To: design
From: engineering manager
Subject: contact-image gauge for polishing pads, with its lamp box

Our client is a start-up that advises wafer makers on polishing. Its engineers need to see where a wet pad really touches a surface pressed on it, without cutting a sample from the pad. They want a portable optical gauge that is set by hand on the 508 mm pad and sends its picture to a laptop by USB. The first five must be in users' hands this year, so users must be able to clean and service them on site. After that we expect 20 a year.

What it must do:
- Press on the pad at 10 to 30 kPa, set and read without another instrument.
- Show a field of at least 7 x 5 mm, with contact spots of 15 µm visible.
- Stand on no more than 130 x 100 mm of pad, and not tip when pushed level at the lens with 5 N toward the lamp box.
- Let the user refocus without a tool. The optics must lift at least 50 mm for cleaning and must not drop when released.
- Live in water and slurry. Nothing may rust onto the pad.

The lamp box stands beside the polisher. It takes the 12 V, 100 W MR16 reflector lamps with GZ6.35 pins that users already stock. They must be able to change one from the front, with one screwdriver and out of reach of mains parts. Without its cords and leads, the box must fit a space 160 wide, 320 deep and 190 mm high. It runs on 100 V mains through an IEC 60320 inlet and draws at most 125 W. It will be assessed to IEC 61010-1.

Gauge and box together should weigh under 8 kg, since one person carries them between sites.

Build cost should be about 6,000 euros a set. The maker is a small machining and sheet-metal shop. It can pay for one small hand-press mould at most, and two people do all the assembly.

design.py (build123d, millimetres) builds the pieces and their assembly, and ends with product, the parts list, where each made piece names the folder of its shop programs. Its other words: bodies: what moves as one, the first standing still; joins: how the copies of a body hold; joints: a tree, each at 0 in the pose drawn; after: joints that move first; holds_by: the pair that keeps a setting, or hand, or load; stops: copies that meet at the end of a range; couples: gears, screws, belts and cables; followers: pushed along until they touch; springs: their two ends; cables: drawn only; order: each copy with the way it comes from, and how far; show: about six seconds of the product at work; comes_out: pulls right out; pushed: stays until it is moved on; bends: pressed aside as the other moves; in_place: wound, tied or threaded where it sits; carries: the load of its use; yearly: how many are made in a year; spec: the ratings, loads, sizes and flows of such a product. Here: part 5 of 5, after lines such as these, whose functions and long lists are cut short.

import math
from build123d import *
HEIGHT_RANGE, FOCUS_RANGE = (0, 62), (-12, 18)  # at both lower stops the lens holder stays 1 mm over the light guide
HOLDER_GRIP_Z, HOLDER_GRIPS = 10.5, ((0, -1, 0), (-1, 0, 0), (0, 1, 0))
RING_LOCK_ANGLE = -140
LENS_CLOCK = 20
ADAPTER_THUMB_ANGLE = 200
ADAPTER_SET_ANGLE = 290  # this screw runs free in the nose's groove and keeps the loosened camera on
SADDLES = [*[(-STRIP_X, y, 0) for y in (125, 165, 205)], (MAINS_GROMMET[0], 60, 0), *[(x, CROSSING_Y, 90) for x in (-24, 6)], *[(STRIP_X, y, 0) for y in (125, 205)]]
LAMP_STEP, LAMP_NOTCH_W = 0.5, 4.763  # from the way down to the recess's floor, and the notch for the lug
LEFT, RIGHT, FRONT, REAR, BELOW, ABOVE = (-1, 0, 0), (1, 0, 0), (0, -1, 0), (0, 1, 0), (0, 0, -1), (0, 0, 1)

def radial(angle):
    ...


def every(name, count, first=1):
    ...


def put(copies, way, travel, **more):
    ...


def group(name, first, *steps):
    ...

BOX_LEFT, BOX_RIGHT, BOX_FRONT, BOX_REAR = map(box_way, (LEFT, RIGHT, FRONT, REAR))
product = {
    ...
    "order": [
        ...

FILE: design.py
        group("slide", "Slide-1", put(every("Holder dowel", 2), LEFT, 8), put("Rack-1", RIGHT, 8), put(every("Rack screw", 2), RIGHT, 12)),
        group("lens", "Lens barrel-1", put("Rear achromat-1", ABOVE, 25), put("Retaining ring-2", ABOVE, 20), put("Rear tube-1", ABOVE, 10), put(["Iris housing-1", "Iris blade ring-1"], BELOW, 18),
              put("Lens ring-1", BELOW, 22), put("Iris screw-1", radial(LENS_CLOCK - 90), 14), put("Thumb screw-1", radial(LENS_CLOCK + RING_LOCK_ANGLE), 8),
              put("Front tube-1", BELOW, 10), put("Front achromat-1", BELOW, 22), put("Retaining ring-1", BELOW, 18)),

        group("focus unit", "Focus body-1", put("@slide", ABOVE, 55), put("Gib-1", ABOVE, 55), put(every("Gib screw", 3), REAR, 12), put("Stop screw-1", LEFT, 14),
              put("Pinion bush-2", REAR, 10), put("Pinion-1", FRONT, 65), put("Pinion bush-1", FRONT, 30), put("Friction washer-1", FRONT, 24), *[put(copy, REAR, 24) for copy in ("Shim ring-1", *every("Disc spring", 4))],
              *[put(f"{name}-{k}", way, 24) for k, way in ((1, FRONT), (2, REAR)) for name in ("Focus knob", "Knob washer", "Knob nut", "Knob cap")],
              put(every("Knob screw", 2), BELOW, 15), put("Lens holder-1", LEFT, 8), put(every("Holder screw", 2), LEFT, 18),
              put("@lens", BELOW, 46), *[put(f"Lens screw-{k + 1}", way, 8) for k, way in enumerate(HOLDER_GRIPS)]),
        put("@focus unit", ABOVE, 100), put("Key screw-1", REAR, 14), put("Clamp pad-1", RIGHT, 12), put("Clamp knob-1", RIGHT, 12),
        group("camera", "Camera mount-1", put("Sensor seal-1", ABOVE, 10), put("Sensor board-1", ABOVE, 10), put(every("Camera standoff", 4), ABOVE, 16), put("Control board-1", ABOVE, 6),
              put(every("Camera standoff", 4, 5), ABOVE, 16), put("Power board-1", ABOVE, 6), put(every("Stack screw", 4), ABOVE, 22), put("Camera cover-1", LEFT, 48),
              put(every("Case screw", 2), FRONT, 8), put(every("Case screw", 2, 3), REAR, 8), put("Camera back-1", ABOVE, 12), put(every("Case screw", 2, 7), FRONT, 8), put(every("Case screw", 2, 9), REAR, 8),
              put("Camera side plate-1", RIGHT, 5), put(every("Case screw", 2, 5) + every("Case screw", 2, 11), RIGHT, 8), put("Mount adapter-1", BELOW, 8)),
        put("@camera", ABOVE, 14), put("Thumb screw-2", radial(ADAPTER_THUMB_ANGLE), 8), put("Adapter screw-1", radial(ADAPTER_SET_ANGLE), 8),
        group("socket", "Guide socket-1", put("Heat filter-1", BOX_REAR, 10), put("Retaining ring-3", BOX_REAR, 8)),
        group("drawer", "Drawer tray-1", put("Drawer guide-1", ABOVE, 8), put("Lamp seat-1", ABOVE, 10), put(every("Seat screw", 2), BELOW, 12), put(every("Lamp clip", 2), BOX_REAR, 8), put(every("Clip screw", 2), BOX_REAR, 8),
              put("Lead clip-1", ABOVE, 8), put("Lead clip screw-1", ABOVE, 8), {"put": ["Lamp-1"], "path": [list(BOX_REAR * LAMP_STEP), [0, 0, 55]]}, put("Lamp holder-1", BOX_REAR, 10)),
        group("dimmer", "Dimmer board-1", put([*every("Terminal block", 2), *every("Two-pole connector", 2), "Three-pole connector-1"], BOX_FRONT, 8)),
        # The lamp's leads are fed out through the grommet as the drawer goes in, and then get their plug
        group("tube", "Lamp house-1", put("House grommet-1", BOX_RIGHT, 10), put("@drawer", BOX_FRONT, 140), put(every("Guide screw", 2), BELOW, 12)),
        group("house", "Bulkhead-1", put(every("Board standoff", 4), BOX_REAR, 12), put(every("Clinch nut", 2, 9), ABOVE, 4), put(every("Clinch nut", 2, 11), BOX_FRONT, 4),
              put(every("Bulkhead grommet", 3), BOX_FRONT, 8), put("Thermal cut-out-1", BOX_REAR, 10), put(every("Cut-out screw", 2), BOX_REAR, 10),
              put("@tube", BOX_FRONT, 75), put(every("Flange screw", 2), BOX_LEFT, 8), put("@dimmer", BOX_FRONT, 12), put(every("Board screw", 4), BOX_FRONT, 15)),
        group("lid", "Box cover-1", put("Cover stud-1", BOX_RIGHT, 10), *[put(copy, BOX_LEFT, 10) for copy in ("Lock washer-3", "Earth terminal-4", "Earth nut-3")]),
        group("lamp box", "Chassis-1", put("Earth stud-1", BOX_REAR, 15), put(every("Handle nut", 2), BELOW, 4),
              put(every("Clinch nut", 4), ABOVE, 4), put(every("Clinch nut", 2, 5), BOX_RIGHT, 4), put(every("Clinch nut", 2, 7), BOX_LEFT, 4), put(every("Rubber foot", 4), BELOW, 5), put(every("Foot screw", 4), BELOW, 12),
              {"put": ["Power supply-1"], "path": [[0, 0, 4], list(BOX_FRONT * 16), [0, 0, 14], list(BOX_RIGHT * 125)]}, put(every("Supply washer", 4), BELOW, 4), put(every("Supply screw", 4), BELOW, 10),
              put(every("Wire saddle", len(SADDLES)), ABOVE, 20),
              *[put(copy, BOX_FRONT, 14) for copy in ("Lock washer-1", "Earth terminal-1", "Earth nut-1", "Lock washer-2", "Earth terminal-2", "Earth terminal-3", "Earth nut-2")],
              {"put": ["Fan frame-1", "Fan rotor-1"], "path": [list(BOX_FRONT * 60), [0, 0, 95]]}, put(every("Fan screw", 4), BOX_REAR, 38), put("Fan guard-1", BOX_FRONT, 12), put(every("Fan nut", 4), BOX_FRONT, 12),
              put("Mains inlet-1", BOX_REAR, 36), put(every("Inlet screw", 2), BOX_REAR, 12), put(every("Inlet nut", 2), BOX_FRONT, 8),
              {"put": ["Potentiometer-1", "Potentiometer shaft-1"], "path": [list(BOX_REAR * 36), list(BOX_RIGHT * 60)]}, put("Potentiometer nut-1", BOX_FRONT, 16), put("Dimmer knob-1", BOX_FRONT, 16), put("Dimmer knob screw-1", BELOW, 10),
              {"put": ["House block-1"], "path": [[0, 0, 20], list(BOX_REAR * 20), list(BOX_LEFT * 90)]}, put("Panel screw-1", BOX_FRONT, 8),
              {"put": ["@house"], "path": [[0, 0, 32], list(BOX_REAR * 56), [0, 0, 120]]},
              put(every("Bonding washer", 4), BELOW, 4), put(every("House screw", 2), BELOW, 40), put(every("Floor screw", 2), BELOW, 10),
              put(["Mains switch-1", "Switch rocker-1"], BOX_FRONT, 24), put("Indicator-1", BOX_FRONT, 18),
              *[{"put": [copy], "path": [list(BOX_FRONT * 14), list(BOX_RIGHT * 50)]} for copy in every("Terminal plug", 2)],
              put("Drawer front-1", BOX_FRONT, 5), put("@socket", BOX_FRONT, 16), put(every("Socket screw", 2), BOX_FRONT, 25), put("Drawer screw-1", BOX_FRONT, 12),
              put("@lid", ABOVE, 150), put(every("Cover screw", 2), BOX_LEFT, 8), put(every("Cover screw", 2, 3), BOX_RIGHT, 8),
              put(["Handle strap-1", *every("Handle cap", 2)], ABOVE, 10), put(every("Handle screw", 2), ABOVE, 20)),
        put("@lamp box", ABOVE, 20),
        # Ferrule, sheath and plug come as one light guide, and plugs and ferrite on one cable; each is only plugged in
        put("Guide ferrule-1", ABOVE, 38), put("Stem screw-2", FRONT, 8), put("Guide plug-1", BOX_FRONT, 20), put("Plug screw-1", ABOVE, 20), {"put": ["Guide sheath-1"], "in_place": "threaded"},
        put(["Camera plug-1", "Ferrite-1", "Host plug-1"], ABOVE, 14), {"put": ["Cable tie-1"], "in_place": "tied"}, {"put": ["Spiral wrap-1"], "in_place": "wound"},
    ],
    "show": [
        {"move": {"mains": 20}, "seconds": 0.4}, {"light": True, "move": {"dimmer": 120, "fan": 720}, "seconds": 0.7},
        {"move": {"clamp": 180}, "seconds": 0.4}, {"move": {"height": 30}, "seconds": 0.8}, {"move": {"height": 0}, "seconds": 0.8}, {"move": {"clamp": 0}, "seconds": 0.4},
        {"move": {"load 1": 1440}, "seconds": 0.5}, {"move": {"prism float": 0.8}, "seconds": 0.2}, {"move": {"prism float": 0}, "seconds": 0.2}, {"move": {"load 1": 0}, "seconds": 0.5},
        {"move": {"focus knobs": 320}, "seconds": 0.9}, {"move": {"focus knobs": -150}, "seconds": 1.1}, {"move": {"focus knobs": 0}, "seconds": 0.6},
        {"move": {"ring lock": 180}, "seconds": 0.2}, {"move": {"lens ring": 35}, "seconds": 0.5}, {"move": {"lens ring": 0}, "seconds": 0.5}, {"move": {"ring lock": 0}, "seconds": 0.2},
    ],
    "spec": {
        "grams": 7600,
        "volts": 100, "watts": 125, "hot": {"Lamp-1": 300},
        "work": [{"drive": "focus knobs", "by": "finger", "out": "focus", "travel": FOCUS_RANGE[1] - FOCUS_RANGE[0], "newtons": 5}],
        "loads": [{"joint": "focus knobs", "newton_metres": 1.2}, {"joint": "lens ring", "newton_metres": 1.5},  # a hand against the stops
                  {"on": "Mains inlet-1", "newtons": 50, "way": BOX_REAR}],  # the pull of an IEC 60320 connector
    },
}
